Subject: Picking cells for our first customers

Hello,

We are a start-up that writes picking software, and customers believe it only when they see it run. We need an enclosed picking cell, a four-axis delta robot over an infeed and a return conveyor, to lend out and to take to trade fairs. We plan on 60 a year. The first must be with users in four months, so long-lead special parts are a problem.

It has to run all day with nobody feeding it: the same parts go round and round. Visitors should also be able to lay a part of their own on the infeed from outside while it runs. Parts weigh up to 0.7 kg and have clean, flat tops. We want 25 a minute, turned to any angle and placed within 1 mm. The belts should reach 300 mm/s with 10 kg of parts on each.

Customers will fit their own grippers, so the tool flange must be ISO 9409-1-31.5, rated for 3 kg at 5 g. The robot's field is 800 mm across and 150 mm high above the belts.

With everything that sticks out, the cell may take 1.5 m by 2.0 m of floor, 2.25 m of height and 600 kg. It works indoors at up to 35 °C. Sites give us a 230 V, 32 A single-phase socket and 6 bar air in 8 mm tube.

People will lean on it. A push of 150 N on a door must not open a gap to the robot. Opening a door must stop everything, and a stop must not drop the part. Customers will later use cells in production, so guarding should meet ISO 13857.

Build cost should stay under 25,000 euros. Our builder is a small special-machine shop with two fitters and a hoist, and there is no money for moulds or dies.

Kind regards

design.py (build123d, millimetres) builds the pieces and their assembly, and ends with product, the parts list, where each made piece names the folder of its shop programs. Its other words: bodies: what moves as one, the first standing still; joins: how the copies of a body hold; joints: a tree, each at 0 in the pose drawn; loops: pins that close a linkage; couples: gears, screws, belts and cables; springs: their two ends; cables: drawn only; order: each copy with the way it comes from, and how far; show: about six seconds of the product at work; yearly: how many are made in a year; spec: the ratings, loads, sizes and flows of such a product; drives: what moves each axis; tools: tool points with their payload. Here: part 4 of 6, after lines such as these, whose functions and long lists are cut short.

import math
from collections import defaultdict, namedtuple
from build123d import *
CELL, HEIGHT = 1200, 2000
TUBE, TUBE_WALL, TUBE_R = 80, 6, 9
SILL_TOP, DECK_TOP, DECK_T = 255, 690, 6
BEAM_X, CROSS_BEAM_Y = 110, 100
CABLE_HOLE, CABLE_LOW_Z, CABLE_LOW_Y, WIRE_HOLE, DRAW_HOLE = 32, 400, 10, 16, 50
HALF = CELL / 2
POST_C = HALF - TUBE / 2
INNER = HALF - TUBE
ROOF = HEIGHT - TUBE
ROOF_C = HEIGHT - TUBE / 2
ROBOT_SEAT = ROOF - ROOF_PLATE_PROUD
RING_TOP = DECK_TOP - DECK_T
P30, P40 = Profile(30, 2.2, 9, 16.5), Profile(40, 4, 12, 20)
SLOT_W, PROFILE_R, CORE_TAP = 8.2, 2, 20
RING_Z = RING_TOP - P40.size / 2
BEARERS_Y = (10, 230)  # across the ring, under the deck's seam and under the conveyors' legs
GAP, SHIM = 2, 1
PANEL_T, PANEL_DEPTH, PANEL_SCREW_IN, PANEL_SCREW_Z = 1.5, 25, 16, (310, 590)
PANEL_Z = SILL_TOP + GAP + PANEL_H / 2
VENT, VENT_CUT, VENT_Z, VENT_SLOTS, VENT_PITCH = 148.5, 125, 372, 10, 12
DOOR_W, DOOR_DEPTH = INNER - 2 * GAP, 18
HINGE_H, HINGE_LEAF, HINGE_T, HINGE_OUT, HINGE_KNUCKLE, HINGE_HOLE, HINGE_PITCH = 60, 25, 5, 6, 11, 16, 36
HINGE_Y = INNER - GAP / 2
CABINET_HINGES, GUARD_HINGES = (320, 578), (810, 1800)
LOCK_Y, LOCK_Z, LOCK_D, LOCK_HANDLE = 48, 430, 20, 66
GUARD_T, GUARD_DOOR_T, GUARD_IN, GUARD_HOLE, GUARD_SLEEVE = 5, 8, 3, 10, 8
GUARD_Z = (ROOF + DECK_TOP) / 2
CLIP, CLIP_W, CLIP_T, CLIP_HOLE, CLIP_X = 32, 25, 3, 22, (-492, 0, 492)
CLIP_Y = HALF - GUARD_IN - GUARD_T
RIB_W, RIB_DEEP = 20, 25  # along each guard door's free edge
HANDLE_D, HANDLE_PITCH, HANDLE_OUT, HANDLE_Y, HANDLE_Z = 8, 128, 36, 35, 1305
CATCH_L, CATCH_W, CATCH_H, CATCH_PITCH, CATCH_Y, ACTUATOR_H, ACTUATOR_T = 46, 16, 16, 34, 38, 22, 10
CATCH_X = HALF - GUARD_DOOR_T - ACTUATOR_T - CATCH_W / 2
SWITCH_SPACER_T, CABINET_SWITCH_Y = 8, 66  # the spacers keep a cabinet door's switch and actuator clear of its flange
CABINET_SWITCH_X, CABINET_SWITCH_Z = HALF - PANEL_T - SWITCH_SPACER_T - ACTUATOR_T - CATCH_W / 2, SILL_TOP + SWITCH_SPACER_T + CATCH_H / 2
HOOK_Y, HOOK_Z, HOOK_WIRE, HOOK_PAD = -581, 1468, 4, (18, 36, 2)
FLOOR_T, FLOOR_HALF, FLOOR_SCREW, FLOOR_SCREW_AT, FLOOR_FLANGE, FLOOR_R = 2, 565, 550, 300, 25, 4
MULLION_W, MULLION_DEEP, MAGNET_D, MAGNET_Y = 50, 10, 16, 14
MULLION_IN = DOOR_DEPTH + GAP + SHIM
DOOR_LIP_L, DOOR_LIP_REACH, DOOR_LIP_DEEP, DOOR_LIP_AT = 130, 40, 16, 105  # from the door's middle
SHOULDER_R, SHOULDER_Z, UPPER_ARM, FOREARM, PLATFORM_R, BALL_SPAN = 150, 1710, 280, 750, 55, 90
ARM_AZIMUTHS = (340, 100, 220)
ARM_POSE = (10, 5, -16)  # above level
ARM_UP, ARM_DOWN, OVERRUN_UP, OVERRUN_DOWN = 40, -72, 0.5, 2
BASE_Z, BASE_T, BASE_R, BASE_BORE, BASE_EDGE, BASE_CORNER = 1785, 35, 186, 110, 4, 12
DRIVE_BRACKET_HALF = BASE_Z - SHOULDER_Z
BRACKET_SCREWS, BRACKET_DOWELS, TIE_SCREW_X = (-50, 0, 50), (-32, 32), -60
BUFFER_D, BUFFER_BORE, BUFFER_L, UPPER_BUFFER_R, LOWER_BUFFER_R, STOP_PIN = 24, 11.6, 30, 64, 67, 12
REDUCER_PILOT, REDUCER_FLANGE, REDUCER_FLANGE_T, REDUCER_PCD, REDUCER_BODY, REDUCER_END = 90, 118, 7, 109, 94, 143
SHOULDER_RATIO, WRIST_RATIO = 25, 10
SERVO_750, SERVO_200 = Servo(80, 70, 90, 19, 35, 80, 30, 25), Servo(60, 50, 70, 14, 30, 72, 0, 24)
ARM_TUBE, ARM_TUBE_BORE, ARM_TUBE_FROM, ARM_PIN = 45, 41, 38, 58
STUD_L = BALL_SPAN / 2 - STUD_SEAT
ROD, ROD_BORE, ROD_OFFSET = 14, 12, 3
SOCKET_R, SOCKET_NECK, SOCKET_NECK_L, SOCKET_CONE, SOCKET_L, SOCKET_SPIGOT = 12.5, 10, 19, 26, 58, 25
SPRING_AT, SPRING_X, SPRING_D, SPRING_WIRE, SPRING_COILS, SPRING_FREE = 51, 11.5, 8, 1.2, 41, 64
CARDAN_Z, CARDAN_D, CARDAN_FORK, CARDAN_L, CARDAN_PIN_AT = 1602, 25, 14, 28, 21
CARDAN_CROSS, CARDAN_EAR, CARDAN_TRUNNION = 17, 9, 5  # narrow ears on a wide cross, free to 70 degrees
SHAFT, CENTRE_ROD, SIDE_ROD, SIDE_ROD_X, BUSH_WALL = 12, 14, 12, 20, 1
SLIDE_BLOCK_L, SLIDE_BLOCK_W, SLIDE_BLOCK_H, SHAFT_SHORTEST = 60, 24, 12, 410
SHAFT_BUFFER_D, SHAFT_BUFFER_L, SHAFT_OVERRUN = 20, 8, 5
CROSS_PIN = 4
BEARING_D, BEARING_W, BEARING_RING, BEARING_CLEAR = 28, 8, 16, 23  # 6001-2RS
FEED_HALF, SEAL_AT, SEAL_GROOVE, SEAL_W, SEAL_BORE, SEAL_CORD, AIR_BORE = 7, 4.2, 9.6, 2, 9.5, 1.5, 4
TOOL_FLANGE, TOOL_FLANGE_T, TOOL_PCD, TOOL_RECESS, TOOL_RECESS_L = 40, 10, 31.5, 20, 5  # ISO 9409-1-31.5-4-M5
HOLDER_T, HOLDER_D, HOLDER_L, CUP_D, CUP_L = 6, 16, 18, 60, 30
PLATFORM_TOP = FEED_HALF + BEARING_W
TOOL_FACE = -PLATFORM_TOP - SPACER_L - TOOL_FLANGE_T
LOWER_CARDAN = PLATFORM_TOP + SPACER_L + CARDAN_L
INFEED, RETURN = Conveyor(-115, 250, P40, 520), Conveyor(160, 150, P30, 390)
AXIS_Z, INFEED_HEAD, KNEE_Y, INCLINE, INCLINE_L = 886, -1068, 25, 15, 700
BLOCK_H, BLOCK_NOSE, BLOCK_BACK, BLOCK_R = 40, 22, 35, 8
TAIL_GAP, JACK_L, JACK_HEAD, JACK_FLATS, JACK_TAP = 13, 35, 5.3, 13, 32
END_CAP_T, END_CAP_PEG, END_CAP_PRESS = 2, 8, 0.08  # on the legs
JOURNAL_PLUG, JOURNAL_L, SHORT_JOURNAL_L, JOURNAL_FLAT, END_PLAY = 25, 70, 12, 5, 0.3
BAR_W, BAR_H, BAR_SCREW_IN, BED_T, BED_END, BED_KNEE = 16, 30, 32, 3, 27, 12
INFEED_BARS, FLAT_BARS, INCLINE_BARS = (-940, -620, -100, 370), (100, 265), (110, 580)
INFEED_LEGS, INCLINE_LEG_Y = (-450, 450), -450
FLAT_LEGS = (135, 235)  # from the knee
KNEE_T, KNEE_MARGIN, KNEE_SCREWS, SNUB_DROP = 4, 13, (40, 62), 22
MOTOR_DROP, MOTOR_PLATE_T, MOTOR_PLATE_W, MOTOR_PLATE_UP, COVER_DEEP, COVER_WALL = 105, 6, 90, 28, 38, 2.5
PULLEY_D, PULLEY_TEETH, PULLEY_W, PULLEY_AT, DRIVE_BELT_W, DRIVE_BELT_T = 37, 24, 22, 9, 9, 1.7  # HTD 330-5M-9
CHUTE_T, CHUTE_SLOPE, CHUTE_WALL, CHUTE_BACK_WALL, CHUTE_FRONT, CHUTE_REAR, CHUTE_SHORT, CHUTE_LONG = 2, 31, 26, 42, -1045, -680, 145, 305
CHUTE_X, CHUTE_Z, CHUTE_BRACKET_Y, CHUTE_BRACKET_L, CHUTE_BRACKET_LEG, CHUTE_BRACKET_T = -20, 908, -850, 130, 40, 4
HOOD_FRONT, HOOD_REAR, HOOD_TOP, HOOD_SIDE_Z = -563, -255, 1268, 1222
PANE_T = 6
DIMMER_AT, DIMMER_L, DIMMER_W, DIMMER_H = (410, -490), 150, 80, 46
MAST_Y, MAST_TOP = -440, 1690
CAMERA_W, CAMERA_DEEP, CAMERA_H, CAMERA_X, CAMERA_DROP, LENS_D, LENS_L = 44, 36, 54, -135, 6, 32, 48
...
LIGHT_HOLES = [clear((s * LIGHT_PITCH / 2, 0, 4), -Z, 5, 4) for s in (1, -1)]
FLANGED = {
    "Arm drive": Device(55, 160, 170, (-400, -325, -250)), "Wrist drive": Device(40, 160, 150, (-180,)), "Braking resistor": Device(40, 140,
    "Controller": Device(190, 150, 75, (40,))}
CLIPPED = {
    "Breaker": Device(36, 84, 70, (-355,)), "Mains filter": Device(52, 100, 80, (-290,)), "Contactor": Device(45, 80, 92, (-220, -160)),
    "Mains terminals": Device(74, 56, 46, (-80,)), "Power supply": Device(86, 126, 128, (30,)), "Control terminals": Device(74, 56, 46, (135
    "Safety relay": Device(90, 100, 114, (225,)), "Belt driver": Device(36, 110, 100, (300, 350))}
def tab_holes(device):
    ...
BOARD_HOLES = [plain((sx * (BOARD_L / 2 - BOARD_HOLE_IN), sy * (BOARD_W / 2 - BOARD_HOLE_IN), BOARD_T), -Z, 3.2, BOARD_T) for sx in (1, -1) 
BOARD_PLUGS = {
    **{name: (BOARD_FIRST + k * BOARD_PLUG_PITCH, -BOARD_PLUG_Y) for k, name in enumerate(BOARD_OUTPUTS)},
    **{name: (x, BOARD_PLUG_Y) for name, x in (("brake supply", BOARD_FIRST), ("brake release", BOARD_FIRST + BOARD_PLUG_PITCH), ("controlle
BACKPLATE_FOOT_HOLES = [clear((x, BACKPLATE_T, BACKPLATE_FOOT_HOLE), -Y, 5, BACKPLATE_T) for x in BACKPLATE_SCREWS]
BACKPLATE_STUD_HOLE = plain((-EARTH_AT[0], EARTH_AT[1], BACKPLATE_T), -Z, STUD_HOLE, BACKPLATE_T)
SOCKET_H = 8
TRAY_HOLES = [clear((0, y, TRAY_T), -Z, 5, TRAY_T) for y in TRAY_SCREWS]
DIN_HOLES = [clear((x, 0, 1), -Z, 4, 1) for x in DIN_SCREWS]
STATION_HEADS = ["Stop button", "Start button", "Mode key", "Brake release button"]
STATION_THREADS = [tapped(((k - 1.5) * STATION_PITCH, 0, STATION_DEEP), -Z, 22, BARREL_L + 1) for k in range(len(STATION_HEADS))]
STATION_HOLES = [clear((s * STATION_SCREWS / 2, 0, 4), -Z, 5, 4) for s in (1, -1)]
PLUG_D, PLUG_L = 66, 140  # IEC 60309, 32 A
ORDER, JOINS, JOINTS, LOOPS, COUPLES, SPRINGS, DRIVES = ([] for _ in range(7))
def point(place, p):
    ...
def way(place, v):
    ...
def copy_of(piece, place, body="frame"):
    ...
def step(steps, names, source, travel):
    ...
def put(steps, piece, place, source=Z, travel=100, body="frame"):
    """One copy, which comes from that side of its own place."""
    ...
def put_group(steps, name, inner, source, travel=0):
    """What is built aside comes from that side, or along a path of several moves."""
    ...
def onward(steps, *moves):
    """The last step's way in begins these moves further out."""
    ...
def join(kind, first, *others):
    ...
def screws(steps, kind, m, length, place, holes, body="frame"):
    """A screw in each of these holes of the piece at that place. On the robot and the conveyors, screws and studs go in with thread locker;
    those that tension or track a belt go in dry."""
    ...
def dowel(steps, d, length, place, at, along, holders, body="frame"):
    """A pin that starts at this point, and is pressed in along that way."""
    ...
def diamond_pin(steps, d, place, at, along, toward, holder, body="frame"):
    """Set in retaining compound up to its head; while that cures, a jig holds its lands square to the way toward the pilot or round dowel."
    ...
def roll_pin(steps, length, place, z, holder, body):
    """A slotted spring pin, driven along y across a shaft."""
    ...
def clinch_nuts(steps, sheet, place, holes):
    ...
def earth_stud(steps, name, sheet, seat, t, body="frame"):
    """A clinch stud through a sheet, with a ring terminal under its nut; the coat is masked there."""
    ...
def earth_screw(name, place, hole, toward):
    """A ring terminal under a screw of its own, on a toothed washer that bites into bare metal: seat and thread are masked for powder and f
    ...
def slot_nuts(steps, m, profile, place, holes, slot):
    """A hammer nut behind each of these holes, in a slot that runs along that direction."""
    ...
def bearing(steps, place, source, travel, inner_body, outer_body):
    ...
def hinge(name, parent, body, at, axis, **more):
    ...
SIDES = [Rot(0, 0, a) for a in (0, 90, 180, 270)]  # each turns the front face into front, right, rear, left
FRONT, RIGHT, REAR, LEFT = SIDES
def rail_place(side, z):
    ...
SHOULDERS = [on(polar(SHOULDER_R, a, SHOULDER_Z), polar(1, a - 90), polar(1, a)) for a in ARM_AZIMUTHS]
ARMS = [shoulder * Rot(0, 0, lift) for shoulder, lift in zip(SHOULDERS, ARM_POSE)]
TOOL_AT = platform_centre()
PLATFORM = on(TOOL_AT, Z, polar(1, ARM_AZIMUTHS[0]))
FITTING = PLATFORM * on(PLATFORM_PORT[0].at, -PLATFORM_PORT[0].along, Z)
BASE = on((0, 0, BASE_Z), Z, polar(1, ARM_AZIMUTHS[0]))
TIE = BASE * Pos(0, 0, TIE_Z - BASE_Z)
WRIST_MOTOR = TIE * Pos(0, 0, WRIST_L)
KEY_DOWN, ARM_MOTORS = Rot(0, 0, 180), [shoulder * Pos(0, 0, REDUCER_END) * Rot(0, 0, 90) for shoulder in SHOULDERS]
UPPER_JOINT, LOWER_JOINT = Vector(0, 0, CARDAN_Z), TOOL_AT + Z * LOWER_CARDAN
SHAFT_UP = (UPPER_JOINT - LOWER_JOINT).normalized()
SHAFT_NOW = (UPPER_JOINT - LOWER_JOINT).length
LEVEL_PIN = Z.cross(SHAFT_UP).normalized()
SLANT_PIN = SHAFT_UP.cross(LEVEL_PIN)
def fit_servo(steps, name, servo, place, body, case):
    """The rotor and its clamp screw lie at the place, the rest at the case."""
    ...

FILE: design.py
def fit_base():
    base = []
    plate = put(base, "Base", BASE)
    diamond_pin(base, 6, BASE, BASE_CLOCK_HOLE.at, -Z, polar(-1, BASE_CLOCK), plate)
    hanger = put(base, "Hanger", Pos(0, 0, BASE_Z + BASE_T), Z, 20)
    screws(base, "Cap", 10, 45, BASE, BASE_HANGER_HOLES)
    for hole in HANGER_TOP_HOLES[-2:]:
        dowel(base, 10, 28, Pos(0, 0, BASE_Z + BASE_T), hole.at + Z * 14, -Z, [hanger])
    for k, (shoulder, arm) in enumerate(zip(SHOULDERS, ARMS), 1):
        steps, motor = [], shoulder * Pos(0, 0, REDUCER_END) * KEY_DOWN
        bracket = put(steps, "Drive bracket", shoulder)
        unit = [copy_of("Reducer housing", shoulder * KEY_DOWN), copy_of("Reducer output", arm, f"arm {k}"), copy_of("Reducer input", motor, f"rotor {k}")]
        step(steps, unit, way(shoulder, Z), 40)
        screws(steps, "Cap", 5, 20, shoulder, REDUCER_HOLES)
        by = fit_servo(steps, "Arm servo", SERVO_750, motor, f"rotor {k}", ARM_MOTORS[k - 1])
        join("clamp", unit[2], by[1])
        for hole in BUFFER_HOLES:
            pin = put(steps, "Stop pin", shoulder * on(hole.at + Z * hole.depth, -Z), Z, 25)
            join("glue", pin, bracket)  # with retaining compound
            join("press", pin, put(steps, "Buffer", shoulder * on(hole.at, -Z), Z, BUFFER_L + 5))
        inner, outer = (Vector(x, DRIVE_BRACKET_HALF, BRACKET_MID) for x in BRACKET_DOWELS)
        dowel(steps, 6, 18, shoulder, inner + Y * 8, -Y, [bracket])
        diamond_pin(steps, 6, shoulder, outer, -Y, -X, bracket)
        put_group(base, f"drive {k}", steps, -Z, 100)
        screws(base, "Cap", 8, 40, BASE, BASE_BRACKET_HOLES[k - 1])
        lift, axis = ARM_POSE[k - 1], way(shoulder, Z)
        hinge(f"shoulder {k}", "frame", f"arm {k}", point(shoulder, Z * BRACKET_MID), axis, range=[ARM_DOWN - lift, ARM_UP - lift])
        hinge(f"motor {k}", "frame", f"rotor {k}", motor.position, axis)
        COUPLES.append({"follows": f"motor {k}", "drive": f"shoulder {k}", "ratio": SHOULDER_RATIO, "between": [unit[2], unit[1]], "unit": True})
        DRIVES.append({"joint": f"shoulder {k}", "by": by, "rated": 56, "peak": 160, "speed": 720, "brake": True})
    steps = []
    put(steps, "Tie plate", TIE)
    unit = [copy_of("Wrist reducer housing", TIE), copy_of("Wrist reducer output", on(TIE.position, Z, LEVEL_PIN), "wrist output"), copy_of("Wrist reducer input", WRIST_MOTOR, "rotor 4")]
    step(steps, unit, Z, 45)
    screws(steps, "Cap", 5, 16, TIE, TIE_REDUCER_HOLES)
    by = fit_servo(steps, "Wrist servo", SERVO_200, WRIST_MOTOR, "rotor 4", WRIST_MOTOR)
    join("clamp", unit[2], by[1])
    put_group(base, "wrist drive", steps, -Z, 200)
    screws(base, "Cap", 6, 20, TIE, TIE_BRACKET_HOLES)
    hinge("tool turn", "frame", "wrist output", TIE.position, Z, range=[-360, 360])
    hinge("motor 4", "frame", "rotor 4", WRIST_MOTOR.position, Z)
    COUPLES.append({"follows": "motor 4", "drive": "tool turn", "ratio": WRIST_RATIO, "between": [unit[2], unit[1]], "unit": True})
    DRIVES.append({"joint": "tool turn", "by": by, "rated": 6, "peak": 18, "speed": 1500})
    put(base, "Vacuum ejector", EJECTOR, Z, 20)
    screws(base, "Cap", 4, 14, EJECTOR, EJECTOR_HOLES)
    put_group(ORDER, "robot base", base, -Z, 300)
    screws(ORDER, "Cap", 12, 45, Pos(0, 0, ROBOT_SEAT), ROOF_PLATE_HOLES[:6])


EJECTOR = BASE * Pos(under_base(0, *EJECTOR_AT, BASE_T))


ARM_CLIP, ARM_CLIP_TURN, ROD_CLIPS = ARMS[0] * on((200, 0, 0), X, -Y), 70, (330, 560)

def fit_arms():
    for k, arm in enumerate(ARMS, 1):
        steps, body, elbow = [], f"arm {k}", arm * Pos(UPPER_ARM, 0, 0)
        hub = put(steps, "Arm hub", arm, body=body)
        tube = put(steps, "Arm tube", arm * on(X * ARM_TUBE_FROM, X, Z), Z, 45, body)
        dowel(steps, CROSS_PIN, 50, arm, HUB_PIN_HOLE.at, Z, [hub], body)
        plug = put(steps, "Elbow plug", elbow * on((0, 0, 0), X, Z), Z, 35, body)
        join("glue", tube, hub, plug)
        dowel(steps, CROSS_PIN, ARM_TUBE, elbow, (PLUG_PIN, -ARM_TUBE / 2, 0), Y, [plug], body)
        if k == 1:
            join("glue", put(steps, "Arm hose clip", ARM_CLIP, Y, 20, body), tube)
        shaft = put(steps, "Elbow shaft", elbow, Z, 45, body)
        join("glue", shaft, plug)
        roll_pin(steps, 24, elbow, 0, shaft, body)
        for s in (1, -1):
            put(steps, "Ball stud", elbow * on(Z * (s * BALL_SPAN / 2), Z * -s), -Z, 15, body)
        diamond_pin(steps, 6, arm, OUTPUT_DOWEL.at, -Z, -X, hub, body)
        put_group(ORDER, f"upper arm {k}", steps, way(arm, -Z), 15)
        screws(ORDER, "Cap", 6, 25, arm, HUB_SCREW_HOLES, body)
        onward(ORDER, Z * -200)


def fit_telescope():
    """The shaft is built on the bench and hung on the wrist reducer; the platform is then pinned to its lower end."""
    steps, down, up = [], on(UPPER_JOINT, -SHAFT_UP, SLANT_PIN), on(LOWER_JOINT, SHAFT_UP, SLANT_PIN)
    output, spindle = on(UPPER_JOINT, Z, LEVEL_PIN), on(LOWER_JOINT, -Z, LEVEL_PIN)
    rod = put(steps, "Centre rod", down, body="centre rod")
    slider = put(steps, "Slider", down * Pos(0, 0, SLIDER_AT), Z, 20, "centre rod")
    roll_pin(steps, SLIDE_BLOCK_W, down, SLIDER_AT + SLIDE_BLOCK_H / 2, rod, "centre rod")
    for s in (1, -1):
        join("press", put(steps, "Side bush", down * Pos(s * SIDE_ROD_X, 0, SLIDER_AT), Z, 20, "centre rod"), slider)
    head_steps, rods, lines = [], [], [up * Pos(s * SIDE_ROD_X, 0, 0) for s in (1, -1)]
    head = put(head_steps, "Head block", up * Pos(0, 0, HEAD_BLOCK_AT), body="side rods")
    join("press", put(head_steps, "Centre bush", up * Pos(0, 0, HEAD_BLOCK_AT), Z, 20, "side rods"), head)
    for line in lines:
        rod_steps = []
        rods.append(put(rod_steps, "Side rod", line * Pos(0, 0, FOOT_BLOCK_AT), body="side rods"))
        join("press", rods[-1], put(rod_steps, "Shaft buffer", line * Pos(0, 0, HEAD_BLOCK_AT - SHAFT_BUFFER_L), Z, 30, "side rods"))
        put_group(head_steps, rods[-1].lower(), rod_steps, -SHAFT_UP, 20)
        roll_pin(head_steps, SLIDE_BLOCK_W, line, HEAD_BLOCK_AT + SLIDE_BLOCK_H / 2, rods[-1], "side rods")
    put_group(steps, "side rods", head_steps, SHAFT_UP, SHAFT_NOW)
    for line, side_rod in zip(lines, rods):
        join("press", side_rod, put(steps, "Shaft buffer", line * Pos(0, 0, FOOT_BLOCK_AT + SLIDE_BLOCK_H), -Z, 30, "side rods"))
    foot = put(steps, "Foot block", up * Pos(0, 0, FOOT_BLOCK_AT), -Z, 20, "side rods")
    join("glue", head, *rods)
    join("glue", foot, *rods)
    for line, side_rod in zip(lines, rods):
        roll_pin(steps, SLIDE_BLOCK_W, line, FOOT_BLOCK_AT + SLIDE_BLOCK_H / 2, side_rod, "side rods")
    stub = put(steps, "Stub shaft", up, -Z, 20, "side rods")
    roll_pin(steps, SLIDE_BLOCK_W, up, FOOT_BLOCK_AT + SLIDE_BLOCK_H / 2, stub, "side rods")
    step(steps, [copy_of("Yoke 12", up, "side rods"), copy_of("Cardan cross", on(LOWER_JOINT, SHAFT_UP, LEVEL_PIN), "lower cross"), copy_of("Yoke 12", spindle, "spindle")], -SHAFT_UP, 25)
    roll_pin(steps, 24, up, CARDAN_PIN_AT, stub, "side rods")
    step(steps, [copy_of("Yoke 14", down, "centre rod"), copy_of("Cardan cross", on(UPPER_JOINT, SHAFT_UP, LEVEL_PIN), "upper cross"), copy_of("Yoke 14", output, "wrist output")], SHAFT_UP, 25)
    roll_pin(steps, 24, down, CARDAN_PIN_AT, rod, "centre rod")
    put_group(ORDER, "telescopic shaft", steps, -Z, 30)
    roll_pin(ORDER, 24, output, CARDAN_PIN_AT, "Wrist reducer output-1", "wrist output")
    hinge("upper cardan a", "wrist output", "upper cross", UPPER_JOINT, LEVEL_PIN)
    hinge("upper cardan b", "upper cross", "centre rod", UPPER_JOINT, SLANT_PIN)
    # The slider meets rubber at both ends. If all three arms overrun upward together, the lower pair of buffers stops the platform;
    # the shaft's pins and rods bear three times the 2.2 kN of three stalled drives, and in teach the drives have a fifth of their peak torque.
    JOINTS.append({"name": "telescope", "type": "slide", "on": "centre rod", "moves": "side rods", "at": point(up, Z * HEAD_BLOCK_AT), "axis": -SHAFT_UP,
                   "range": [SHAFT_SHORTEST - SHAFT_NOW, SHAFT_LONGEST - SHAFT_NOW]})
    hinge("lower cardan", "side rods", "lower cross", LOWER_JOINT, SLANT_PIN)
    for s in (1, -1):
        LOOPS.append({"between": ["lower cross", "spindle"], "at": LOWER_JOINT + LEVEL_PIN * (s * (CARDAN_CROSS + CARDAN_D) / 4), "axis": LEVEL_PIN})


def fit_platform():
    steps, turned = [], on(TOOL_AT, Z, -LEVEL_PIN)
    platform = put(steps, "Platform", PLATFORM, body="platform")
    for hole in PLATFORM_STUD_HOLES:
        put(steps, "Ball stud", PLATFORM * on(hole.at - hole.along * STUD_L, hole.along), -Z, 13, "platform")
    put(steps, "Elbow fitting", FITTING, Z, 6, "platform")
    spindle = put(steps, "Spindle", turned, -Z, 60, "spindle")
    lower = bearing(steps, PLATFORM * Pos(0, 0, -PLATFORM_TOP), Z, 50, "spindle", "platform")
    for z in (-SEAL_AT, SEAL_AT):
        put(steps, "O-ring", turned * Pos(0, 0, z), Z, 45, "spindle")
    join("glue", put(steps, "Feed ring", PLATFORM * Rot(0, 0, PORT_AZIMUTH), Z, 42, "platform"), platform)
    upper = bearing(steps, PLATFORM * Pos(0, 0, FEED_HALF), Z, 28, "spindle", "platform")
    join("press", spindle, lower[0], upper[0])
    put(steps, "Bearing cap", PLATFORM * Pos(0, 0, PLATFORM_TOP), Z, 20, "platform")
    screws(steps, "Cap", 3, 8, PLATFORM * Pos(0, 0, PLATFORM_TOP), BEARING_CAP_HOLES, "platform")
    put(steps, "Spacer", turned * Pos(0, 0, PLATFORM_TOP), Z, 25, "spindle")
    put_group(ORDER, "platform", steps, -Z, 30)
    roll_pin(ORDER, 24, turned, LOWER_CARDAN - CARDAN_PIN_AT, spindle, "spindle")
    tool, face = [], turned * Pos(0, 0, TOOL_FACE)
    holder = put(tool, "Cup holder", face, body="spindle")
    put(tool, "O-ring", face * Pos(0, 0, (HOLDER_SPIGOT - HOLDER_SEAL_L + TOOL_RECESS_L) / 2), Z, 10, "spindle")
    diamond_pin(tool, 5, face, (TOOL_PCD / 2, 0, 0), -Z, -X, holder, "spindle")
    put_group(ORDER, "tool", tool, -Z, 15)
    screws(ORDER, "Cap", 5, 14, face, HOLDER_SCREW_HOLES, "spindle")
    onward(ORDER, Z * -HOLDER_L)
    put(ORDER, "Suction cup", face * Pos(0, 0, -HOLDER_L), -Z, 10, "spindle")
    hinge("spindle", "platform", "spindle", TOOL_AT, Z)


RODS = {}


def fit_forearms():
    for k, (arm, azimuth) in enumerate(zip(ARMS, ARM_AZIMUTHS), 1):
        across, elbow, wrist = way(arm, Z), point(arm, X * UPPER_ARM), TOOL_AT + polar(PLATFORM_R, azimuth)
        along = (wrist - elbow).normalized()
        normal = across.cross(along).normalized()
        for s, letter in ((1, "a"), (-1, "b")):
            steps, body, out = [], f"rod {k}{letter}", along.cross(normal) * s
            top, bottom = (p + across * (s * BALL_SPAN / 2) for p in (elbow, wrist))
            RODS[body] = on(top + out * ROD_OFFSET, along, normal * s)
            tube = put(steps, "Rod tube", RODS[body] * Pos(0, 0, SOCKET_L), body=body)
            for place in (RODS[body], on(bottom + out * ROD_OFFSET, -along, normal * -s)):
                socket = put(steps, "Socket", place, -Z, 30, body)
                join("glue", socket, tube)  # in a jig, on two gauge balls and the sockets' flats, which set the length and lay both cups one way
                join("press", socket, put(steps, "Liner", place * on(Y * -ROD_OFFSET, Y), -Z, 12, body),
                     put(steps, "Spring pin", place * on((0, -ROD_OFFSET, SPRING_AT), X), Z, 30, body))
            if body == "rod 1b":
                join("glue", tube, *[put(steps, "Rod hose clip", RODS[body] * Pos(0, 0, z), Y, 20, body) for z in ROD_CLIPS])
            put_group(ORDER, body, steps, out, 12)
            JOINTS.append({"name": f"elbow {k}{letter}", "type": "ball", "on": f"arm {k}", "moves": body, "at": top, "axis": across * s})
            if body == "rod 1a":
                JOINTS.append({"name": "wrist ball", "type": "ball", "on": body, "moves": "platform", "at": bottom, "axis": across * s})
            else:
                LOOPS.append({"between": [body, "platform"], "type": "ball", "at": bottom, "axis": across * s})
        for middle in (elbow + along * SPRING_AT, wrist - along * SPRING_AT):
            for s in (1, -1):
                start, end = (middle + normal * (s * SPRING_X) + across * (e * SPRING_L / 2) for e in (-1, 1))
                spring = put(ORDER, "Rod spring", on(start, across, normal * s), X, 15, f"rod {k}b")
                SPRINGS.append({"copy": spring, "from": [f"rod {k}b", start], "to": [f"rod {k}a", end]})


# ---------------------------------------------------------------- deck
def bracket(steps, place, profiles, slots, *further):
    """A corner bracket; each leg that lies on a profile gets its slot nut."""
    first = len(steps)
    for hole, profile, slot in zip(BRACKET_HOLES, profiles, slots):
        if profile:
            slot_nuts(steps, 6, profile, place, [hole], slot)
    put(steps, "Angle bracket", place, X + Z, 25)
    screws(steps, "Cap", 6, 12, place, BRACKET_HOLES)
    for each in steps[first:] if further else []:
        onward([each], *further)


DECK = Pos(0, 0, RING_TOP)


def fit_cable_ways():
    """A grommet in every wall that a cable passes; those inside the frame go in through the draw holes, which are then plugged."""
    for s in (-1, 1):
        put(ORDER, "Cable grommet", on((s * (INNER + TUBE_WALL), POST_C - CABLE_LOW_Y, CABLE_LOW_Z), X * -s), Z, 12)
        put(ORDER, "Cable grommet", on((s * (BEAM_X - TUBE / 2 + TUBE_WALL), 0, ROOF_C), X * -s), Z, 12)
        put(ORDER, "Wire grommet", on((s * POST_C, 0, ROOF + TUBE_WALL), -Z), Z, 12)
        for piece, x, y, inward in (("Cable grommet", INNER, POST_C, X * s), ("Cable grommet", BEAM_X, INNER, Y), ("Wire grommet", POST_C, INNER, Y)):
            put(ORDER, piece, on((s * x, y, ROOF_C), inward), Z, (TUBE - TUBE_WALL) / 2)
            onward(ORDER, Z * TUBE)
    for x in (-POST_C, -BEAM_X, BEAM_X, POST_C):
        step(ORDER, [copy_of("Blind grommet", Pos(x, s * POST_C, HEIGHT - TUBE_WALL)) for s in (-1, 1)], Z, 12)


def fit_floor():
    steps, floor = [], on((0, 0, CABINET_FLOOR), -Z, X)
    clinch_nuts(steps, put(steps, "Floor", floor), floor, FLOOR_NUT_HOLES)
    put_group(ORDER, "floor", steps, [Z * (FLOOR_FLANGE + GAP), Y * -CELL])
    screws(ORDER, "Button", 5, 8, floor, FLOOR_HOLES)
    earth_screw("frame", rail_place(LEFT, SILL_TOP - TUBE / 2), SILL_EARTH, Z)
    for side, label in ((FRONT, "front"), (REAR, "rear")):
        for hand, served in ((1, "panel"), (-1, "deck")):
            post, (by_door, by_panel) = side * Pos(-hand * POST_C, -POST_C), post_earth_holes(hand)
            earth_screw(f"post for the {label} door {hand}", post, by_door, -Z)
            earth_screw(f"post for the {label} {served}", post, by_panel, Z)
    for side in SIDES:
        put(ORDER, "Station profile" if side is RIGHT else "Deck profile", side * on((SHIM - INNER, P40.size / 2 - HALF, RING_Z), X, Y), -X, 60)
        for s in (-1, 1):
            bracket(ORDER, side * on((s * INNER, P40.size - HALF, RING_Z), Y, X * -s), (P40, None), (X, Z), way(side, (-s * 60, 60, 0)), Z * 60)
    for y in BEARERS_Y:
        put(ORDER, "Deck bearer", on((-BEARER_L / 2, y, RING_Z), X, Y), Y, 60)
        for s in (-1, 1):
            bracket(ORDER, on((s * (HALF - P40.size), y + P40.size / 2, RING_Z), Y, X * -s), (P40, P40), (X, Z), Vector(-s * 60, 60, 0), Z * 60)


def fit_deck():
    """Both halves are bedded in silicone, which fills their seam on the first bearer and seals the cabinet from above."""
    for side, piece in ((-1, "Front deck"), (1, "Rear deck")):
        own = deck_holes(side)[0]
        for hole in own:
            slot_nuts(ORDER, 5, P40, DECK, [hole], Y if abs(hole.at.X) > INNER else X)
        ORDER.append({"put": [copy_of(piece, DECK)], "path": [Z * 20, Y * (-side * 2 * TUBE), X * (CELL + 20)]})
        for hole in own:
            screws(ORDER, "Button", 5, 16, DECK, [hole])
        earth_screw(piece.lower(), DECK, deck_earth_hole(side), X * -side)
    for at in GROMMETS.values():
        put(ORDER, "Sealing grommet", DECK * Pos(*at), Z, 12)


# ---------------------------------------------------------------- conveyors
def sideways(station, conveyor, s):
    """The frame of a block or rail on one side: x outward from the rail's inner face."""
    return station * Pos(s * conveyor.gap / 2, 0, 0) * Rot(0, 90 - 90 * s, 0)


def crosswise(station):
    """The frame of a roller: z across the conveyor, x along it, y up."""
    return station * on((0, 0, 0), X, Y)


def fit_block(steps, piece, conveyor, place, holes, screw="Button", length=16):
    slot_nuts(steps, 6, conveyor.profile, place, holes, Y)
    put(steps, piece, place, -X, 60)
    screws(steps, screw, 6, length, place, holes)


def fit_tail(steps, piece, conveyor, tail, hand):
    """With the belt on, the shoe's two screws are eased from below, the jack is turned from above until the belt is taut, and they are tightened again."""
    place = sideways(tail, conveyor, hand)
    put(steps, f"Hex screw M8x{JACK_L}", place * on((conveyor.profile.size / 2, BLOCK_BACK + JACK_HEAD, 0), -Y, Z), Z, JACK_L)
    fit_block(steps, piece, conveyor, place, shoe_holes(conveyor, hand), "Cap")


def idler(name, conveyor, station, axle, body):
    """A roller on two bearings and a standing axle; returns its steps and the roller."""
    steps, place = [], crosswise(station) * Rot(0, 0, -90)
    put(steps, axle, place)
    roller = put(steps, f"{name} roller", place, Z, 2 * conveyor.gap, body)
    for s in (1, -1):
        join("press", roller, bearing(steps, place * on(Z * (s * (roller_half(conveyor) - BEARING_W)), Z * s), Z, 50, "frame", body)[1])
    hinge(body, "frame", body, station.position, X)
    return steps, roller


def drive_roller(name, conveyor, tail, journals):
    steps, body = [], f"{name.lower()} drive roller"
    roller = put(steps, f"{name} drive roller", crosswise(tail), body=body)
    for s, piece in journals.items():
        place = tail * on(X * (s * conveyor.gap / 2), X * s, Z)
        join("press", put(steps, piece, place, Z, JOURNAL_PLUG + 5, body), roller, bearing(steps, place, Z, JOURNAL_L + 5, body, "frame")[0])
    hinge(body, "frame", body, tail.position, X)
    return steps, roller


def fit_belt_drive(steps, name, conveyor, tail, s):
    """Gearmotor, toothed belt and cover, on the tail block at side s."""
    face, label = tail * on(X * (s * (conveyor.gap / 2 + conveyor.profile.size)), X * s, Y), name.lower()
    plate = face if s > 0 else face * on(Z * MOTOR_PLATE_T, -Z, X)
    face = face if s > 0 else face * Rot(0, 0, 180)
    motor = face * Pos(0, -MOTOR_DROP, 0)
    put(steps, "Motor plate", plate, Z * s, 40)
    screws(steps, "Button", 6, 16, face, [h._replace(at=Vector(s * h.at.X, h.at.Y, h.at.Z)) for h in PLATE_BLOCK_HOLES])
    by = [copy_of("Gearmotor case", motor), copy_of("Gearmotor shaft", motor * Rot(0, 0, 90), f"{label} motor")]
    step(steps, by, way(motor, -Z), 40)
    screws(steps, "Button", 6, 16, face, PLATE_MOTOR_HOLES)
    pulleys = []
    for place, body in ((motor, f"{label} motor"), (face, f"{label} drive roller")):
        place = place * Pos(0, 0, PULLEY_AT) * Rot(0, 0, 90)
        pulleys.append(put(steps, "Pulley", place, Z, 35, body))
        put(steps, "Set screw M4x8", place * on((JOURNAL_FLAT + 8, 0, PULLEY_THREAD.at.Z), X), Z, 10, body)
    belt = copy_of("Drive belt", face * Pos(0, 0, PULLEY_AT + 1 + PULLEY_FACE / 2))
    steps.append({"put": [belt], "in_place": "wound"})  # an endless belt, walked over the flanges with the motor slid up
    put(steps, "Belt cover", face * Pos(0, 0, MOTOR_PLATE_T), Z, 45)
    screws(steps, "Cap", 4, 40, face * Pos(0, 0, MOTOR_PLATE_T), COVER_HOLES)
    hinge(f"{label} motor", "frame", f"{label} motor", motor.position, X)
    COUPLES.append({"follows": f"{label} drive roller", "drive": f"{label} motor", "between": pulleys[::-1], "belt": belt})
    DRIVES.append({"joint": f"{label} motor", "by": by, "rated": 2.7, "peak": 4, "speed": 1200})
    return point(motor, GEARMOTOR_SOCKET)


def fit_bed(steps, piece, conveyor, run, bars):
    place = run * Pos(0, 0, BAR_H / 2)
    put(steps, piece, place, Z, 20)
    screws(steps, "Sunk", 4, 10, place, bed_holes(conveyor, bars))


def fit_leg(steps, piece, length, place, hole, profile, slot):
    slot_nuts(steps, 6, profile, place, [hole._replace(depth=hole.depth + LEG_WASHER * (profile == P30))], slot)
    if profile == P30:
        put(steps, "Washer M6", place * on(hole.at + hole.along * hole.depth, hole.along), -Z, 10)
    leg = put(steps, piece, place, X, 20)
    screws(steps, "Cap", 6, 30, place, [hole])
    join("press", put(steps, "End cap", place * Pos(0, 0, length), Z, END_CAP_PEG + 4), leg)


SOCKETS = {}


def fit_infeed():
    steps, run = [], Pos(INFEED.x, 0, AXIS_Z)
    head, tail = run * Pos(0, INFEED_HEAD, 0), run * Pos(0, INFEED.tail, 0) * Rot(0, 0, 180)
    idler_steps, head_roller = idler("Infeed", INFEED, head, "Infeed axle", "infeed head roller")
    roller_steps, tail_roller = drive_roller("Infeed", INFEED, tail, {1: "Drive journal", -1: "Drive journal"})
    rails = {}
    for s in (-1, 1):
        side, rails[s] = [], sideways(run, INFEED, s) * on((P40.size / 2, INFEED_RAIL_FROM, 0), Y, X)
        put(side, "Infeed rail", rails[s])
        fit_block(side, "Infeed tension block", INFEED, sideways(head, INFEED, s), TONGUE_HOLES)
        fit_tail(side, "Right infeed bearing block" if s > 0 else "Infeed bearing block", INFEED, tail, -s)
        if s < 0:
            steps += side
            steps.append({"put": [copy_of("Infeed bar", run * Pos(0, y, 0)) for y in INFEED_BARS], "from": X, "travel": 20})
            screws(steps, "Cap", 6, 40, rails[s], INFEED_RAIL_HOLES)
            fit_bed(steps, "Infeed bed", INFEED, run, INFEED_BARS)
            put_group(steps, "infeed head roller", idler_steps, X, 40)
            put_group(steps, "infeed drive roller", roller_steps, X, 80)
            belt = copy_of("Infeed belt", crosswise(run))
            step(steps, [belt], X, INFEED.gap + JOURNAL_L)
        else:
            put_group(steps, "infeed right side", side, X, 80)
            screws(steps, "Cap", 6, 40, rails[s], INFEED_RAIL_HOLES)
    for s, x in zip((-1, 1), INFEED_LEG_X):
        screws(steps, "Cap", 6, 25, sideways(head, INFEED, s), [tension_hole(INFEED)])
        for y in INFEED_LEGS:
            fit_leg(steps, "Infeed leg", INFEED_LEG_L, on((x, y, DECK_TOP), Z, X * s), INFEED_LEG_HOLES[0], P40, Y)
    SOCKETS["infeed motor"] = fit_belt_drive(steps, "Infeed", INFEED, tail, 1)
    encoder = tail * on(X * -(INFEED.gap / 2 + P40.size), -X, Y)
    step(steps, [copy_of("Encoder case", encoder), copy_of("Encoder hub", encoder * Rot(0, 0, -90), "infeed drive roller")], X, 35)
    screws(steps, "Button", 6, 10, encoder, ENCODER_HOLES)
    put(steps, "Set screw M4x8", encoder * Rot(0, 0, -90) * on((JOURNAL_FLAT + 8, 0, ENCODER_THREAD.at.Z), X), Z, 10, "infeed drive roller")
    SOCKETS["encoder"] = point(encoder, (0, ENCODER_D / 2, ENCODER_L / 2))
    COUPLES.append({"follows": "infeed head roller", "drive": "infeed drive roller", "between": [head_roller, tail_roller], "belt": belt})
    put_group(ORDER, "infeed conveyor", steps, [Z * 10, Y * -CELL])


def fit_return():
    steps, knee = [], Pos(RETURN.x, KNEE_Y, AXIS_Z)
    slope = knee * Rot(0, 0, 180) * Rot(INCLINE, 0, 0)
    head, tail = slope * Pos(0, INCLINE_L, 0) * Rot(0, 0, 180), knee * Pos(0, FLAT_L, 0) * Rot(0, 0, 180)
    snub = knee * Pos(0, SNUB_AT.X, SNUB_AT.Y)
    idler_steps, head_roller = idler("Return", RETURN, head, "Return axle", "return head roller")
    snub_steps, snub_roller = idler("Return", RETURN, snub, "Snub axle", "snub roller")
    roller_steps, tail_roller = drive_roller("Return", RETURN, tail, {1: "Short journal", -1: "Drive journal"})
    flats, plates = {}, {}
    for s in (-1, 1):
        side, start = [], on((P30.size / 2, KNEE_GAP, 0), Y, X)
        flats[s], rising = sideways(knee, RETURN, s) * start, sideways(slope, RETURN, -s) * start
        plates[s] = crosswise(knee) * Pos(0, 0, s * SNUB_HALF - KNEE_T * (s < 0))
        holes = [clear(p + Z * (KNEE_T * (s < 0)), Z * s, 6, KNEE_T) for p in KNEE_RAIL_POINTS]
        put(side, "Right flat rail" if s > 0 else "Left flat rail", flats[s])
        slot_nuts(side, 6, P30, plates[s], holes[:2], X)
        put(side, "Knee plate", plates[s], Z * -s, 20)
        screws(side, "Button", 6, 12, plates[s], holes[:2])
        rail_steps = []
        put(rail_steps, "Incline rail", rising)
        slot_nuts(rail_steps, 6, P30, plates[s], holes[2:], UP_INCLINE)
        put_group(side, f"incline rail {s + 2}", rail_steps, X * s, 20)
        screws(side, "Button", 6, 12, plates[s], holes[2:])
        fit_block(side, "Return tension block", RETURN, head * Pos((s * (RETURN.gap + P30.size) - P30.size) / 2, 0, 0), HEAD_SHOE_HOLES, length=12)
        fit_tail(side, "Right return bearing block" if s > 0 else "Return bearing block", RETURN, tail, -s)
        if s < 0:
            steps += side
            bars = [copy_of("Return bar", run * Pos(0, y, 0)) for run, ys in ((knee, FLAT_BARS), (slope, INCLINE_BARS)) for y in ys]
            step(steps, bars, X, 20)
        else:
            fit_bed(steps, "Flat bed", RETURN, knee, FLAT_BARS)
            fit_bed(steps, "Incline bed", RETURN, slope, INCLINE_BARS)
            for name, inner in (("return head roller", idler_steps), ("snub roller", snub_steps), ("return drive roller", roller_steps)):
                put_group(steps, name, inner, X, 40)
            belt = copy_of("Return belt", crosswise(knee))
            step(steps, [belt], X, RETURN.gap + JOURNAL_L)
            put_group(steps, "return right side", side, X, 80)
        screws(steps, "Cap", 6, 35, flats[s], flat_rail_holes(s)[0])
        screws(steps, "Cap", 6, 35, rising, INCLINE_RAIL_HOLES)
    for s, x in zip((-1, 1), RETURN_RAIL_X):
        screws(steps, "Cap", 6, 25, sideways(head, RETURN, s), [tension_hole(RETURN)])
        screws(steps, "Button", 6, 16, plates[s], [clear(SNUB_AT + Z * (KNEE_T * (s > 0)), Z * -s, 6, KNEE_T)])
        pin, body = crosswise(knee) * on(WHEEL_AT + Z * (s * SNUB_HALF), Z * -s), f"hold-down wheel {(s + 3) // 2}"
        wheel = put(steps, "Hold down wheel", pin * Pos(0, 0, 0.1), Z, 20, body)
        put(steps, "Shoulder screw", pin, Z, 30)
        put(steps, "Nut M6", pin * on(Z * -KNEE_T, -Z), Z, 10)
        hinge(body, "frame", body, pin.position, X)
        COUPLES.append({"follows": body, "drive": "return drive roller", "between": [wheel, tail_roller], "belt": belt, "crossed": True})
        step(steps, [copy_of("Flat leg", Pos(x, KNEE_Y + y, DECK_TOP)) for y in FLAT_LEGS], -Z, 20)
        screws(steps, "Cap", 8, 35, flats[s], flat_rail_holes(s)[1])
    fit_leg(steps, "Incline leg", INCLINE_LEG_L, Pos(INCLINE_LEG_X, INCLINE_LEG_Y, DECK_TOP), INCLINE_LEG_HOLES[0], P30, way(slope, Y))
    SOCKETS["return motor"] = fit_belt_drive(steps, "Return", RETURN, tail, -1)
    for body, roller in (("return head roller", head_roller), ("snub roller", snub_roller)):
        COUPLES.append({"follows": body, "drive": "return drive roller", "between": [roller, tail_roller], "belt": belt})
    put_group(ORDER, "return conveyor", steps, [Z * 10, X * 100, Y * -CELL])
    for side in (-1, 1):
        screws(ORDER, "Cap", 8, 20, DECK, deck_holes(side)[1])
        onward(ORDER, Z * -P40.size)


CAMERA = on((CAMERA_X + CAMERA_W / 2, MAST_Y, MAST_TOP - P30.size), -Z, X)
LIGHTS = [on((INFEED.x, y, HOOD_TOP - P30.size), -Z, X) for y in (HOOD_FRONT, HOOD_REAR)]
DIMMER = Pos(*DIMMER_AT, DECK_TOP)
SENSOR = on((INFEED.x - INFEED.gap / 2 - P40.size, SENSOR_Y, AXIS_Z), -X, -Y)

def fit_hood():
    steps, posts, feet = [], [], []
    for s in (-1, 1):
        x, side = INFEED.x + s * HOOD_HALF, []
        rail = on((x, HOOD_FRONT + P30.size / 2, HOOD_SIDE_Z), Y, X)
        top = put(side, "Hood side rail", rail)
        put(side, "Mast", Pos(x, MAST_Y, MAST_FOOT), Z, 20)
        screws(side, "Cap", 8, 35, rail, HOOD_SIDE_HOLES[:1])
        bracket(side, on((x, MAST_Y - P30.size / 2, MAST_FOOT), Z, -Y), (P30, P30), (X, Z))
        for e, y in ((-1, HOOD_FRONT), (1, HOOD_REAR)):
            post = on((x, y, RAIL_TOP), Z, X * s)
            put(side, "Hood post A" if e * s > 0 else "Hood post B", post, Y * (e * s), 20)
            screws(side, "Cap", 8, 35, post, hood_post_holes(e * s)[1:])
            posts.append((post, e * s))
            feet.append(on((x, y + e * P30.size / 2, RAIL_TOP), Z, Y * e))
        pane = on((x + (s * (SLOT_W - PANE_T) - PANE_T) / 2, (HOOD_FRONT + HOOD_REAR) / 2, RAIL_TOP - P40.floor), X, Y)
        join("glue", put(side, "Hood pane", pane, -Y, PANE_H), top)  # with silicone, against the slot's outer lip
        if s < 0:
            steps += side
            step(steps, [copy_of("Hood cross rail", on((x + P30.size / 2, y, HOOD_TOP - P30.size / 2), X, Y)) for y in (HOOD_FRONT, HOOD_REAR)], X, 20)
        else:
            put_group(steps, "hood right side", side, X, 20)
        for post, hand in posts[-2:]:
            screws(steps, "Cap", 8, 35, post, hood_post_holes(hand)[:1])
    bar = on((INFEED.x - MAST_BAR_L / 2, MAST_Y, MAST_TOP - P30.size / 2), X, Y)
    put(steps, "Mast bar", bar, Y, 20)
    screws(steps, "Cap", 8, 35, bar, MAST_BAR_HOLES)
    for place in LIGHTS:
        slot_nuts(steps, 5, P30, place, LIGHT_HOLES, X)
        put(steps, "Light bar", place, Z, 20)
        screws(steps, "Button", 5, 12, place, LIGHT_HOLES)
    slot_nuts(steps, 5, P30, CAMERA, CAMERA_BRACKET_HOLES[:1], X)
    put(steps, "Camera bracket", CAMERA, Z, 20)
    screws(steps, "Button", 5, 10, CAMERA, CAMERA_BRACKET_HOLES[:1])
    put(steps, "Camera", CAMERA, -X, 20)
    screws(steps, "Cap", 4, 10, CAMERA, CAMERA_BRACKET_HOLES[1:])
    put(steps, "Lens", CAMERA * Pos(-CAMERA_W / 2, 0, CAMERA_FACE), Z, 10)
    for e, y in ((-1, HOOD_FRONT), (1, HOOD_REAR)):
        plate = on((INFEED.x, y + e * P30.size / 2, HOOD_TOP), Y * e, X * -e)
        slot_nuts(steps, 5, P30, plate, HOOD_PLATE_POST_HOLES, Y)
        slot_nuts(steps, 5, P30, plate, HOOD_PLATE_HOLES[-1:], X)
        put(steps, "Hood plate", plate, Z, 20)
        screws(steps, "Button", 5, 8, plate, HOOD_PLATE_HOLES)
    put_group(ORDER, "hood", steps, [Z * 20, Y * -500])
    for place in feet:
        bracket(ORDER, place, (P40, P30), (X, Z))
    steps, holder = [], on((INFEED_RIGHT, CHUTE_BRACKET_Y, AXIS_Z), X, Y)
    join("weld", put(steps, "Chute bracket", holder), put(steps, "Chute", Pos(CHUTE_X, CHUTE_FRONT, CHUTE_Z) * Rot(0, -CHUTE_SLOPE, 0), Z, 20))  # by spots, not a seam
    slot_nuts(ORDER, 5, P40, holder, CHUTE_BRACKET_HOLES, X)
    put_group(ORDER, "chute", steps, [Y * -20, X * 100])
    screws(ORDER, "Button", 5, 12, holder, CHUTE_BRACKET_HOLES)
    slot_nuts(ORDER, 5, P40, SENSOR, SENSOR_HOLES, X)
    put(ORDER, "Trigger sensor", SENSOR, Z, 20)
    screws(ORDER, "Button", 5, 20, SENSOR, SENSOR_HOLES)
    put(ORDER, "Light dimmer", DIMMER, Z, 20)
    screws(ORDER, "Button", 4, 8, DIMMER, DIMMER_HOLES)


# ---------------------------------------------------------------- electrics and panels
BACKPLATE, BACK_FACE = (on((BACKPLATE_X, 0, CABINET_FLOOR), X * s, Y * s) for s in (1, -1))
STATION = on((HALF, STATION_Y, RING_Z), X, Y)
BOARD = BACK_FACE * Pos(BOARD_X, UPPER_ROW_Y, BOARD_POST)


def upright(side, x, z, inward=0):
    """The frame of a panel or door on that side: z into the cell, y up."""
    return side * on((-x, inward - HALF, z), Y, -X)


def fit_electrics():
    steps = []
    earth_stud(steps, "backplate", put(steps, "Backplate", BACKPLATE), BACKPLATE * on(BACKPLATE_STUD_HOLE.at, -Z, -Y), BACKPLATE_T)
    for name, device in FLANGED.items():
        for x in device.xs:
            put(steps, name, BACK_FACE * Pos(x, UPPER_ROW_Y), Z, 20)
            screws(steps, "Cap", 4, 8, BACK_FACE * Pos(x, UPPER_ROW_Y), tab_holes(device))
    rail = put(steps, "DIN rail", BACK_FACE * Pos(0, DIN_Y), Z, 20)
    screws(steps, "Button", 4, 6, BACK_FACE * Pos(0, DIN_Y), DIN_HOLES)
    for name, device in CLIPPED.items():
        join("snap", rail, *[put(steps, name, BACK_FACE * Pos(x, DIN_Y), Z, 20) for x in device.xs])
    step(steps, [copy_of("Board post", BOARD * Pos(h.at.X, h.at.Y, -BOARD_POST)) for h in BOARD_HOLES], -X, 10)
    put(steps, "Interface board", BOARD, Z, 20)
    screws(steps, "Cap", 3, 6, BOARD, BOARD_HOLES)
    put_group(ORDER, "backplate", steps, [Z * GAP, Y * -CELL])
    screws(ORDER, "Cap", 5, 10, BACKPLATE, BACKPLATE_FOOT_HOLES)
    for y in BEARERS_Y:
        stay = on((BACKPLATE_X + BACKPLATE_T, y, RING_TOP - P40.size), -Z, X)
        slot_nuts(ORDER, 6, P40, stay, BRACKET_HOLES[:1], X)
        put(ORDER, "Angle bracket", stay, X + Z, 25)
        for hole in BRACKET_HOLES:
            screws(ORDER, "Cap", 6, 12, stay, [hole])
            onward(ORDER, Vector(40, 0, -40), Y * 80, Z * 160)
    tray = Pos(TRAY_X, 0, CABINET_FLOOR)
    put(ORDER, "Cable tray", tray, Z, 40)
    screws(ORDER, "Button", 5, 8, tray, TRAY_HOLES)
    steps = []
    put(steps, "Control station", STATION)
    for head, hole in zip(STATION_HEADS, STATION_THREADS):
        put(steps, head, STATION * on(hole.at, hole.along), -Z, 20)
    join("press", "Station profile-1", *[put(ORDER, "Lead bush", STATION * Pos(along, 0, -P40.size), Z, P40.size + 5) for along in STATION_LEADS])
    slot_nuts(ORDER, 5, P40, STATION, STATION_HOLES, X)
    put_group(ORDER, "control station", steps, X, 20)
    screws(ORDER, "Button", 5, 12, STATION, STATION_HOLES)


REAR_DEVICES = [(STOP_AT, "Stop button", "Stop contacts"), (RESET_AT, "Reset button", "Reset contacts"), (ISOLATOR_AT, "Isolator knob", "Isolator contacts"),
                (GLAND_AT, "Mains gland", "Thin nut M20"), (BULKHEAD_AT, "Air bulkhead", "Thin nut M14"),
                (PENDANT_AT, "Pendant socket", "Thin nut M20"), (NETWORK_AT, "Network socket", "Thin nut M20")]
REAR_PANEL = upright(REAR, 0, PANEL_Z)
REGULATOR = REAR_PANEL * on(REGULATOR_AT, -Z, -X)  # outside, where its bowl is drained and the air is locked off
MAINS_PLUG = on((GLAND_AT[0] + 150, HALF + 80, PLUG_D / 2), X, Y)


def fit_panels():
    for side, piece in ((FRONT, "Front panel"), (REAR, "Rear panel")):
        steps, place = [], upright(side, 0, PANEL_Z)
        panel = put(steps, piece, place)
        for at, head, behind in REAR_DEVICES if side is REAR else []:
            put(steps, head, place * Pos(*at), -Z, 30)
            put(steps, behind, place * Pos(*at, PANEL_T), Z, 30)
        if side is REAR:
            clinch_nuts(steps, panel, place, REGULATOR_NUT_HOLES)
            put(steps, "Filter regulator", REGULATOR, Z, 20)
            screws(steps, "Button", 5, 8, REGULATOR, REGULATOR_HOLES)
            for port in REGULATOR_PORTS:
                put(steps, "Tube fitting", REGULATOR * on(port.at, -port.along), Z, 15)
        earth_stud(steps, piece.lower(), panel, place * on(PANEL_STUD_HOLE.at, PANEL_STUD_HOLE.along, Y), PANEL_T)
        put_group(ORDER, piece.lower(), steps, way(place, -Z), 80)
        shims = [copy_of("Washer M5", place * on(h.at + h.along * h.depth, h.along)) for h in PANEL_SCREW_HOLES]  # as many as the welded frame asks
        step(ORDER, shims, way(place, -Z), 2 * PANEL_SCREW_IN)
        screws(ORDER, "Button", 5, 10, place, PANEL_SCREW_HOLES)
    put(ORDER, "Mains plug", MAINS_PLUG, Y, 100)


def fit_vents():
    for side, panel, vent in ((FRONT, "Front panel-1", "Filter fan"), (REAR, "Rear panel-1", "Outlet filter")):
        join("snap", put(ORDER, vent, upright(side, 0, VENT_Z), -Z, 70), panel)


def fit_guards():
    for side in (FRONT, REAR):
        for (x, z), up in CLIPS:
            steps, clip = [], side * on((x, -CLIP_Y, z), up, Y)
            name = put(steps, "Guard clip", clip)
            clinch_nuts(steps, name, clip, CLIP_HOLES[1:])
            put_group(ORDER, name.lower(), steps, way(clip, -X), 40)
            screws(ORDER, "Button", 5, 8, clip, CLIP_HOLES[:1])
            onward(ORDER, way(clip, Z) * CLIP)
    for side, piece in ((FRONT, "Front guard"), (REAR, "Rear guard")):
        place = upright(side, 0, GUARD_Z, GUARD_IN)
        put(ORDER, piece, place, -Z, 520)
        step(ORDER, [copy_of("Guard sleeve", place * Pos(h.at)) for h in GUARD_HOLES], way(place, -Z), 10)
        step(ORDER, [copy_of("Wide washer", place * on(h.at, -Z)) for h in GUARD_HOLES], way(place, -Z), 10)
        # Tight on the sleeves, so that the sheet can grow; dry, as all screws in polycarbonate, which thread locker cracks.
        screws(ORDER, "Button", 5, 12, place * Pos(0, 0, -WIDE_WASHER_T), GUARD_HOLES)
    join("glue", put(ORDER, "Hook", Pos(HALF, HOOK_Y, HOOK_Z), X, 20), "Post B-1")


def fit_roof_sheet():
    """Fixed like the guards, and last, since the robot's bolts and cables are reached from above."""
    place = on((0, 0, HEIGHT + GUARD_T), -Z, X)
    put(ORDER, "Roof sheet", place, -Z, 100)
    step(ORDER, [copy_of("Guard sleeve", place * Pos(h.at)) for h in ROOF_SHEET_HOLES], Z, 10)
    step(ORDER, [copy_of("Wide washer", place * on(h.at, -Z)) for h in ROOF_SHEET_HOLES], Z, 10)
    screws(ORDER, "Button", 5, 12, place * Pos(0, 0, -WIDE_WASHER_T), ROOF_SHEET_HOLES)


DOOR_SWING, HOOK_SWING = 184, 151  # to the post, or to the hook on it


def hang_door(side, hand, steps, place, body, heights, holes, screw, swing=DOOR_SWING):
    """Hinges are screwed to the door on the bench, and then to the post."""
    hinges = [side * on((-hand * HINGE_Y, -HALF, z), Z * hand, X * -hand) for z in heights]
    for h in hinges:
        step(steps, [copy_of("Hinge frame leaf", h), copy_of("Hinge door leaf", h, body)], way(h, Y), 20)
    screws(steps, "Button", 5, screw, place, holes, body)
    put_group(ORDER, body, steps, way(side, -Y), 80)
    for h in hinges:
        screws(ORDER, "Sunk", 5, 12, h, HINGE_FRAME_HOLES)
    hinge(body, "frame", body, point(hinges[0], Y * HINGE_OUT), Z * -hand, range=[0, swing])
    return JOINTS[-1]


def cabinet_door(side, hand, piece, body):
    """A door with its earth stud, and the magnet on the mullion that holds it shut."""
    steps, place, hole = [], upright(side, hand * DOOR_Y, PANEL_Z), flange_stud_hole(DOOR_W, hand)
    magnet = put(ORDER, "Pot magnet", side * on((-hand * MAGNET_Y, MULLION_IN - HALF, LOCK_Z), -Y), Z, 12)
    door = put(steps, piece, place, body=body)
    earth_stud(steps, body, door, place * on(hole.at, hole.along, -Y), PANEL_T, body)
    return steps, place, [magnet, door]


def fit_doors():
    for side, label in ((LEFT, "left"), (RIGHT, "right")):
        plain_door, body, turning = f"{label} plain door", f"{label} lock door", f"{label} lock"
        seat = side * on((-CABINET_SWITCH_Y, -CABINET_SWITCH_X, SILL_TOP), Z, X)
        put(ORDER, "Switch spacer", seat, Z, 20)
        put(ORDER, "Door switch", seat * Pos(0, 0, SWITCH_SPACER_T), Z, 20)
        screws(ORDER, "Cap", 4, 25, seat * Pos(0, 0, SWITCH_SPACER_T), CATCH_HOLES)
        steps, place, held = cabinet_door(side, -1, "Plain door", plain_door)
        lips = [place * on((DOOR_W / 2, s * DOOR_LIP_AT, DOOR_DEPTH + GAP), -Z, X) for s in (-1, 1)]
        join("weld", held[1], *[put(steps, "Door lip", lip, X, 20, plain_door) for lip in lips])
        hang_door(side, -1, steps, place, plain_door, CABINET_HINGES, PLAIN_DOOR_HOLES, 6).update(after={turning: 90, body: 90}, holds_by=held)
        steps, place, held = cabinet_door(side, 1, "Lock door", body)
        for piece, inward in (("Switch spacer", PANEL_T), ("Switch actuator", PANEL_T + SWITCH_SPACER_T)):
            put(steps, piece, upright(side, CABINET_SWITCH_Y, CABINET_SWITCH_Z, inward), Z, 10, body)
        screws(steps, "Security", 4, 16, place, LOCK_SWITCH_HOLES, body)
        lock = place * Pos(LOCK_HOLE.at)
        unit = [copy_of("Lock housing", lock, body), copy_of("Lock handle", lock, turning)]
        step(steps, unit, way(lock, -Z), 55)
        put(steps, "Thin nut M20", lock * Pos(0, 0, PANEL_T), Z, 55, body)
        hang_door(side, 1, steps, place, body, CABINET_HINGES, LOCK_DOOR_HOLES[:-1], 6).update(after={turning: 90}, holds_by=held)
        inside = point(lock, Z * (LOCK_GRIP + 70))
        way_in = way(lock, Z) * 60, Y * (20 - INNER - inside.Y), Vector(-inside.X, 0, VENT_Z - LOCK_Z), Y * -200
        put(ORDER, "Lock cam", lock * Pos(0, 0, LOCK_GRIP), Z, 10, turning)
        onward(ORDER, *way_in)
        screws(ORDER, "Button", 5, 10, lock, [clear(LOCK_THREAD.at, -Z, 5, CAM_T)], turning)
        onward(ORDER, *way_in)
        hinge(turning, body, turning, lock.position, way(lock, Z), range=[0, 90], holds_by=unit)
        for hand, leaf in ((-1, "a"), (1, "b")):
            steps, body, place = [], f"{label} guard door {leaf}", upright(side, hand * DOOR_Y, GUARD_Z)
            for z, up in ((ROOF, -Z), (DECK_TOP, Z)):  # at both free corners, so that neither is sprung open unseen
                seat = side * on((-hand * CATCH_Y, -CATCH_X, z), up, X)
                switch = put(ORDER, "Door switch", seat, Z, 20)
                screws(ORDER, "Cap", 4, 16, seat, CATCH_HOLES)
            for_hinges, for_handle, for_actuators = guard_door_holes(hand)
            door = put(steps, "Guard door", place if hand > 0 else place * on(Z * GUARD_DOOR_T, -Z, -X), body=body)
            rib = side * Pos(-hand * (DOOR_Y - DOOR_W / 2 + RIB_W / 2), GUARD_DOOR_T + RIB_DEEP / 2 - HALF, GUARD_Z)
            join("glue", put(steps, "Door rib", rib, Y, 20, body), door)  # with clear polycarbonate cement
            actuators = [put(steps, "Switch actuator", upright(side, hand * CATCH_Y, z, GUARD_DOOR_T), Z, 10, body) for z in ACTUATOR_Z]
            screws(steps, "Security", 4, 16, place, for_actuators, body)
            put(steps, "Bow handle", place * on((for_handle[0].at.X, HANDLE_Z - GUARD_Z, 0), -Z, Y), Z, 20, body)
            screws(steps, "Button", 4, 16, place, for_handle, body)
            swing = HOOK_SWING if side is RIGHT and hand > 0 else DOOR_SWING
            hang_door(side, hand, steps, place, body, GUARD_HINGES, for_hinges, 12, swing)["holds_by"] = [switch, actuators[1]]


CABLES = []
Lead = namedtuple("Lead", "d finish")
CORD, MAINS, DC_LINK, EARTH = Lead(12, "black rubber"), Lead(10, "black plastic"), Lead(8, "black plastic"), Lead(4, "green plastic")  # all with 4 mm2 cores
POWER, FEEDBACK, BELT_LEAD, DATA = Lead(7, "orange plastic"), Lead(6, "green plastic"), Lead(6, "black plastic"), Lead(5, "light grey plastic")
SAFETY = Lead(6, "yellow plastic")  # eight cores
LOW, SIGNAL, AIR, VACUUM = Lead(5, "dark grey plastic"), Lead(5, "black plastic"), Lead(8, "blue plastic"), Lead(HOSE, "#5b9bd5 plastic")
BEND = 3.3  # radius, in diameters


def route(lead, *points):
    """A fixed cable that runs straight from point to point, round its corners."""
    points = [Vector(p) for p in points]
    ways = [(b - a).normalized() for a, b in zip(points, points[1:])]
    through = [["frame", points[0], ways[0]]]
    for corner, before, after in zip(points[1:], ways, ways[1:]):
        reach = BEND * lead.d * tan(before.get_angle(after) / 2)
        through += [["frame", corner - before * reach, before], ["frame", corner + after * reach, after]] if reach > 1 else []
    CABLES.append({"d": lead.d, "finish": lead.finish, "through": [*through, ["frame", points[-1], ways[-1]]]})


def socket(name, k, row, across=0, up=0):
    """One of the five sockets, -2 to 2, on a drive or the controller."""
    device = FLANGED[name]
    return point(BACK_FACE, (device.xs[k] + across, UPPER_ROW_Y + row * device.h / 5 + up, device.deep + SOCKET_H))


def terminal(name, edge, across=0, k=0):
    """A terminal on the upper (1) or lower (-1) ledge of a device on the rail."""
    device = CLIPPED[name]
    return point(BACK_FACE, (device.xs[k] + across, DIN_Y + edge * (device.h / 2 - 7), device.deep - 14))


SAFE_TERMINALS = iter(range(-39, 40, 6))


def safe_terminal():
    """The next free terminal on the safety relay's lower ledge: each circuit has inputs of its own."""
    return terminal("Safety relay", -1, next(SAFE_TERMINALS))


def board_plug(name):
    x, y = BOARD_PLUGS[name]
    return point(BOARD, (x, y, BOARD_T + 10))


LANE_X, LANE_PITCH, TRAY_ROW = BACKPLATE_X - 215, 9, 10


def lane(p, k):
    return Vector(LANE_X - LANE_PITCH * k, p.Y, p.Z)


def link(lead, a, b, k):
    route(lead, a, lane(a, k), lane(b, k), b)


def wire_in(lead, points, end, k):
    route(lead, *points, lane(Vector(points[-1]), k), lane(end, k), end)


def to_roof(s, dx, dy, dz):
    """Up the rear post at side s, along the rear rail and the roof beam, and out above the robot."""
    low, high, up = POST_C - CABLE_LOW_Y + dy, ROOF_C + dz, s * (POST_C + 5) + dx
    return [Vector(p) for p in ((up, low, CABLE_LOW_Z + dz), (up, POST_C + dy, high), (s * BEAM_X + dx, POST_C + dy, high), (s * BEAM_X + dx, dy, high), (s * 18 + dx, dy, high))]


TRAY_PLACES = iter(range(3 * TRAY_ROW))


def by_tray(start, e=1):
    """From a device down into the next free place in the tray, and out at its rear (1) or front (-1) end."""
    layer, k = divmod(next(TRAY_PLACES), TRAY_ROW)
    x, z = TRAY_X + LANE_PITCH * ((TRAY_ROW - 1) / 2 - k), CABINET_FLOOR + 8 + LANE_PITCH * layer
    return [start, Vector(x, start.Y, start.Z), Vector(x, start.Y, z), Vector(x, e * (TRAY_L / 2 + 30 + 4 * k), z)]


def by_floor(start, x, e=1):
    """On from the tray along the floor, round the backplate's end."""
    path = by_tray(start, e)
    return [*path, Vector(x, path[-1].Y, path[-1].Z)]


def to_post(start, inside):
    """To a point inside one of the rear posts, through the hole at its foot."""
    before = Vector(math.copysign(INNER - TUBE, inside.X), inside.Y, inside.Z)
    return [*(by_floor(start, before.X) if inside.X > 0 else by_tray(start)), before]


def to_panel(start, end):
    """To the back of something in the front or the rear panel."""
    path = by_floor(start, end.X, math.copysign(1, end.Y))
    return [*path, Vector(end.X, path[-1].Y, end.Z), end]


def rising_at(start, x, y):
    """To a place on the floor, and up from there."""
    path = by_floor(start, x, math.copysign(1, y))
    return [*path, Vector(x, y, path[-1].Z if abs(y - path[-1].Y) > 50 else RING_TOP - TUBE)]


DRIVE_AT = [("Arm drive", 0), ("Arm drive", 1), ("Arm drive", 2), ("Wrist drive", 0)]
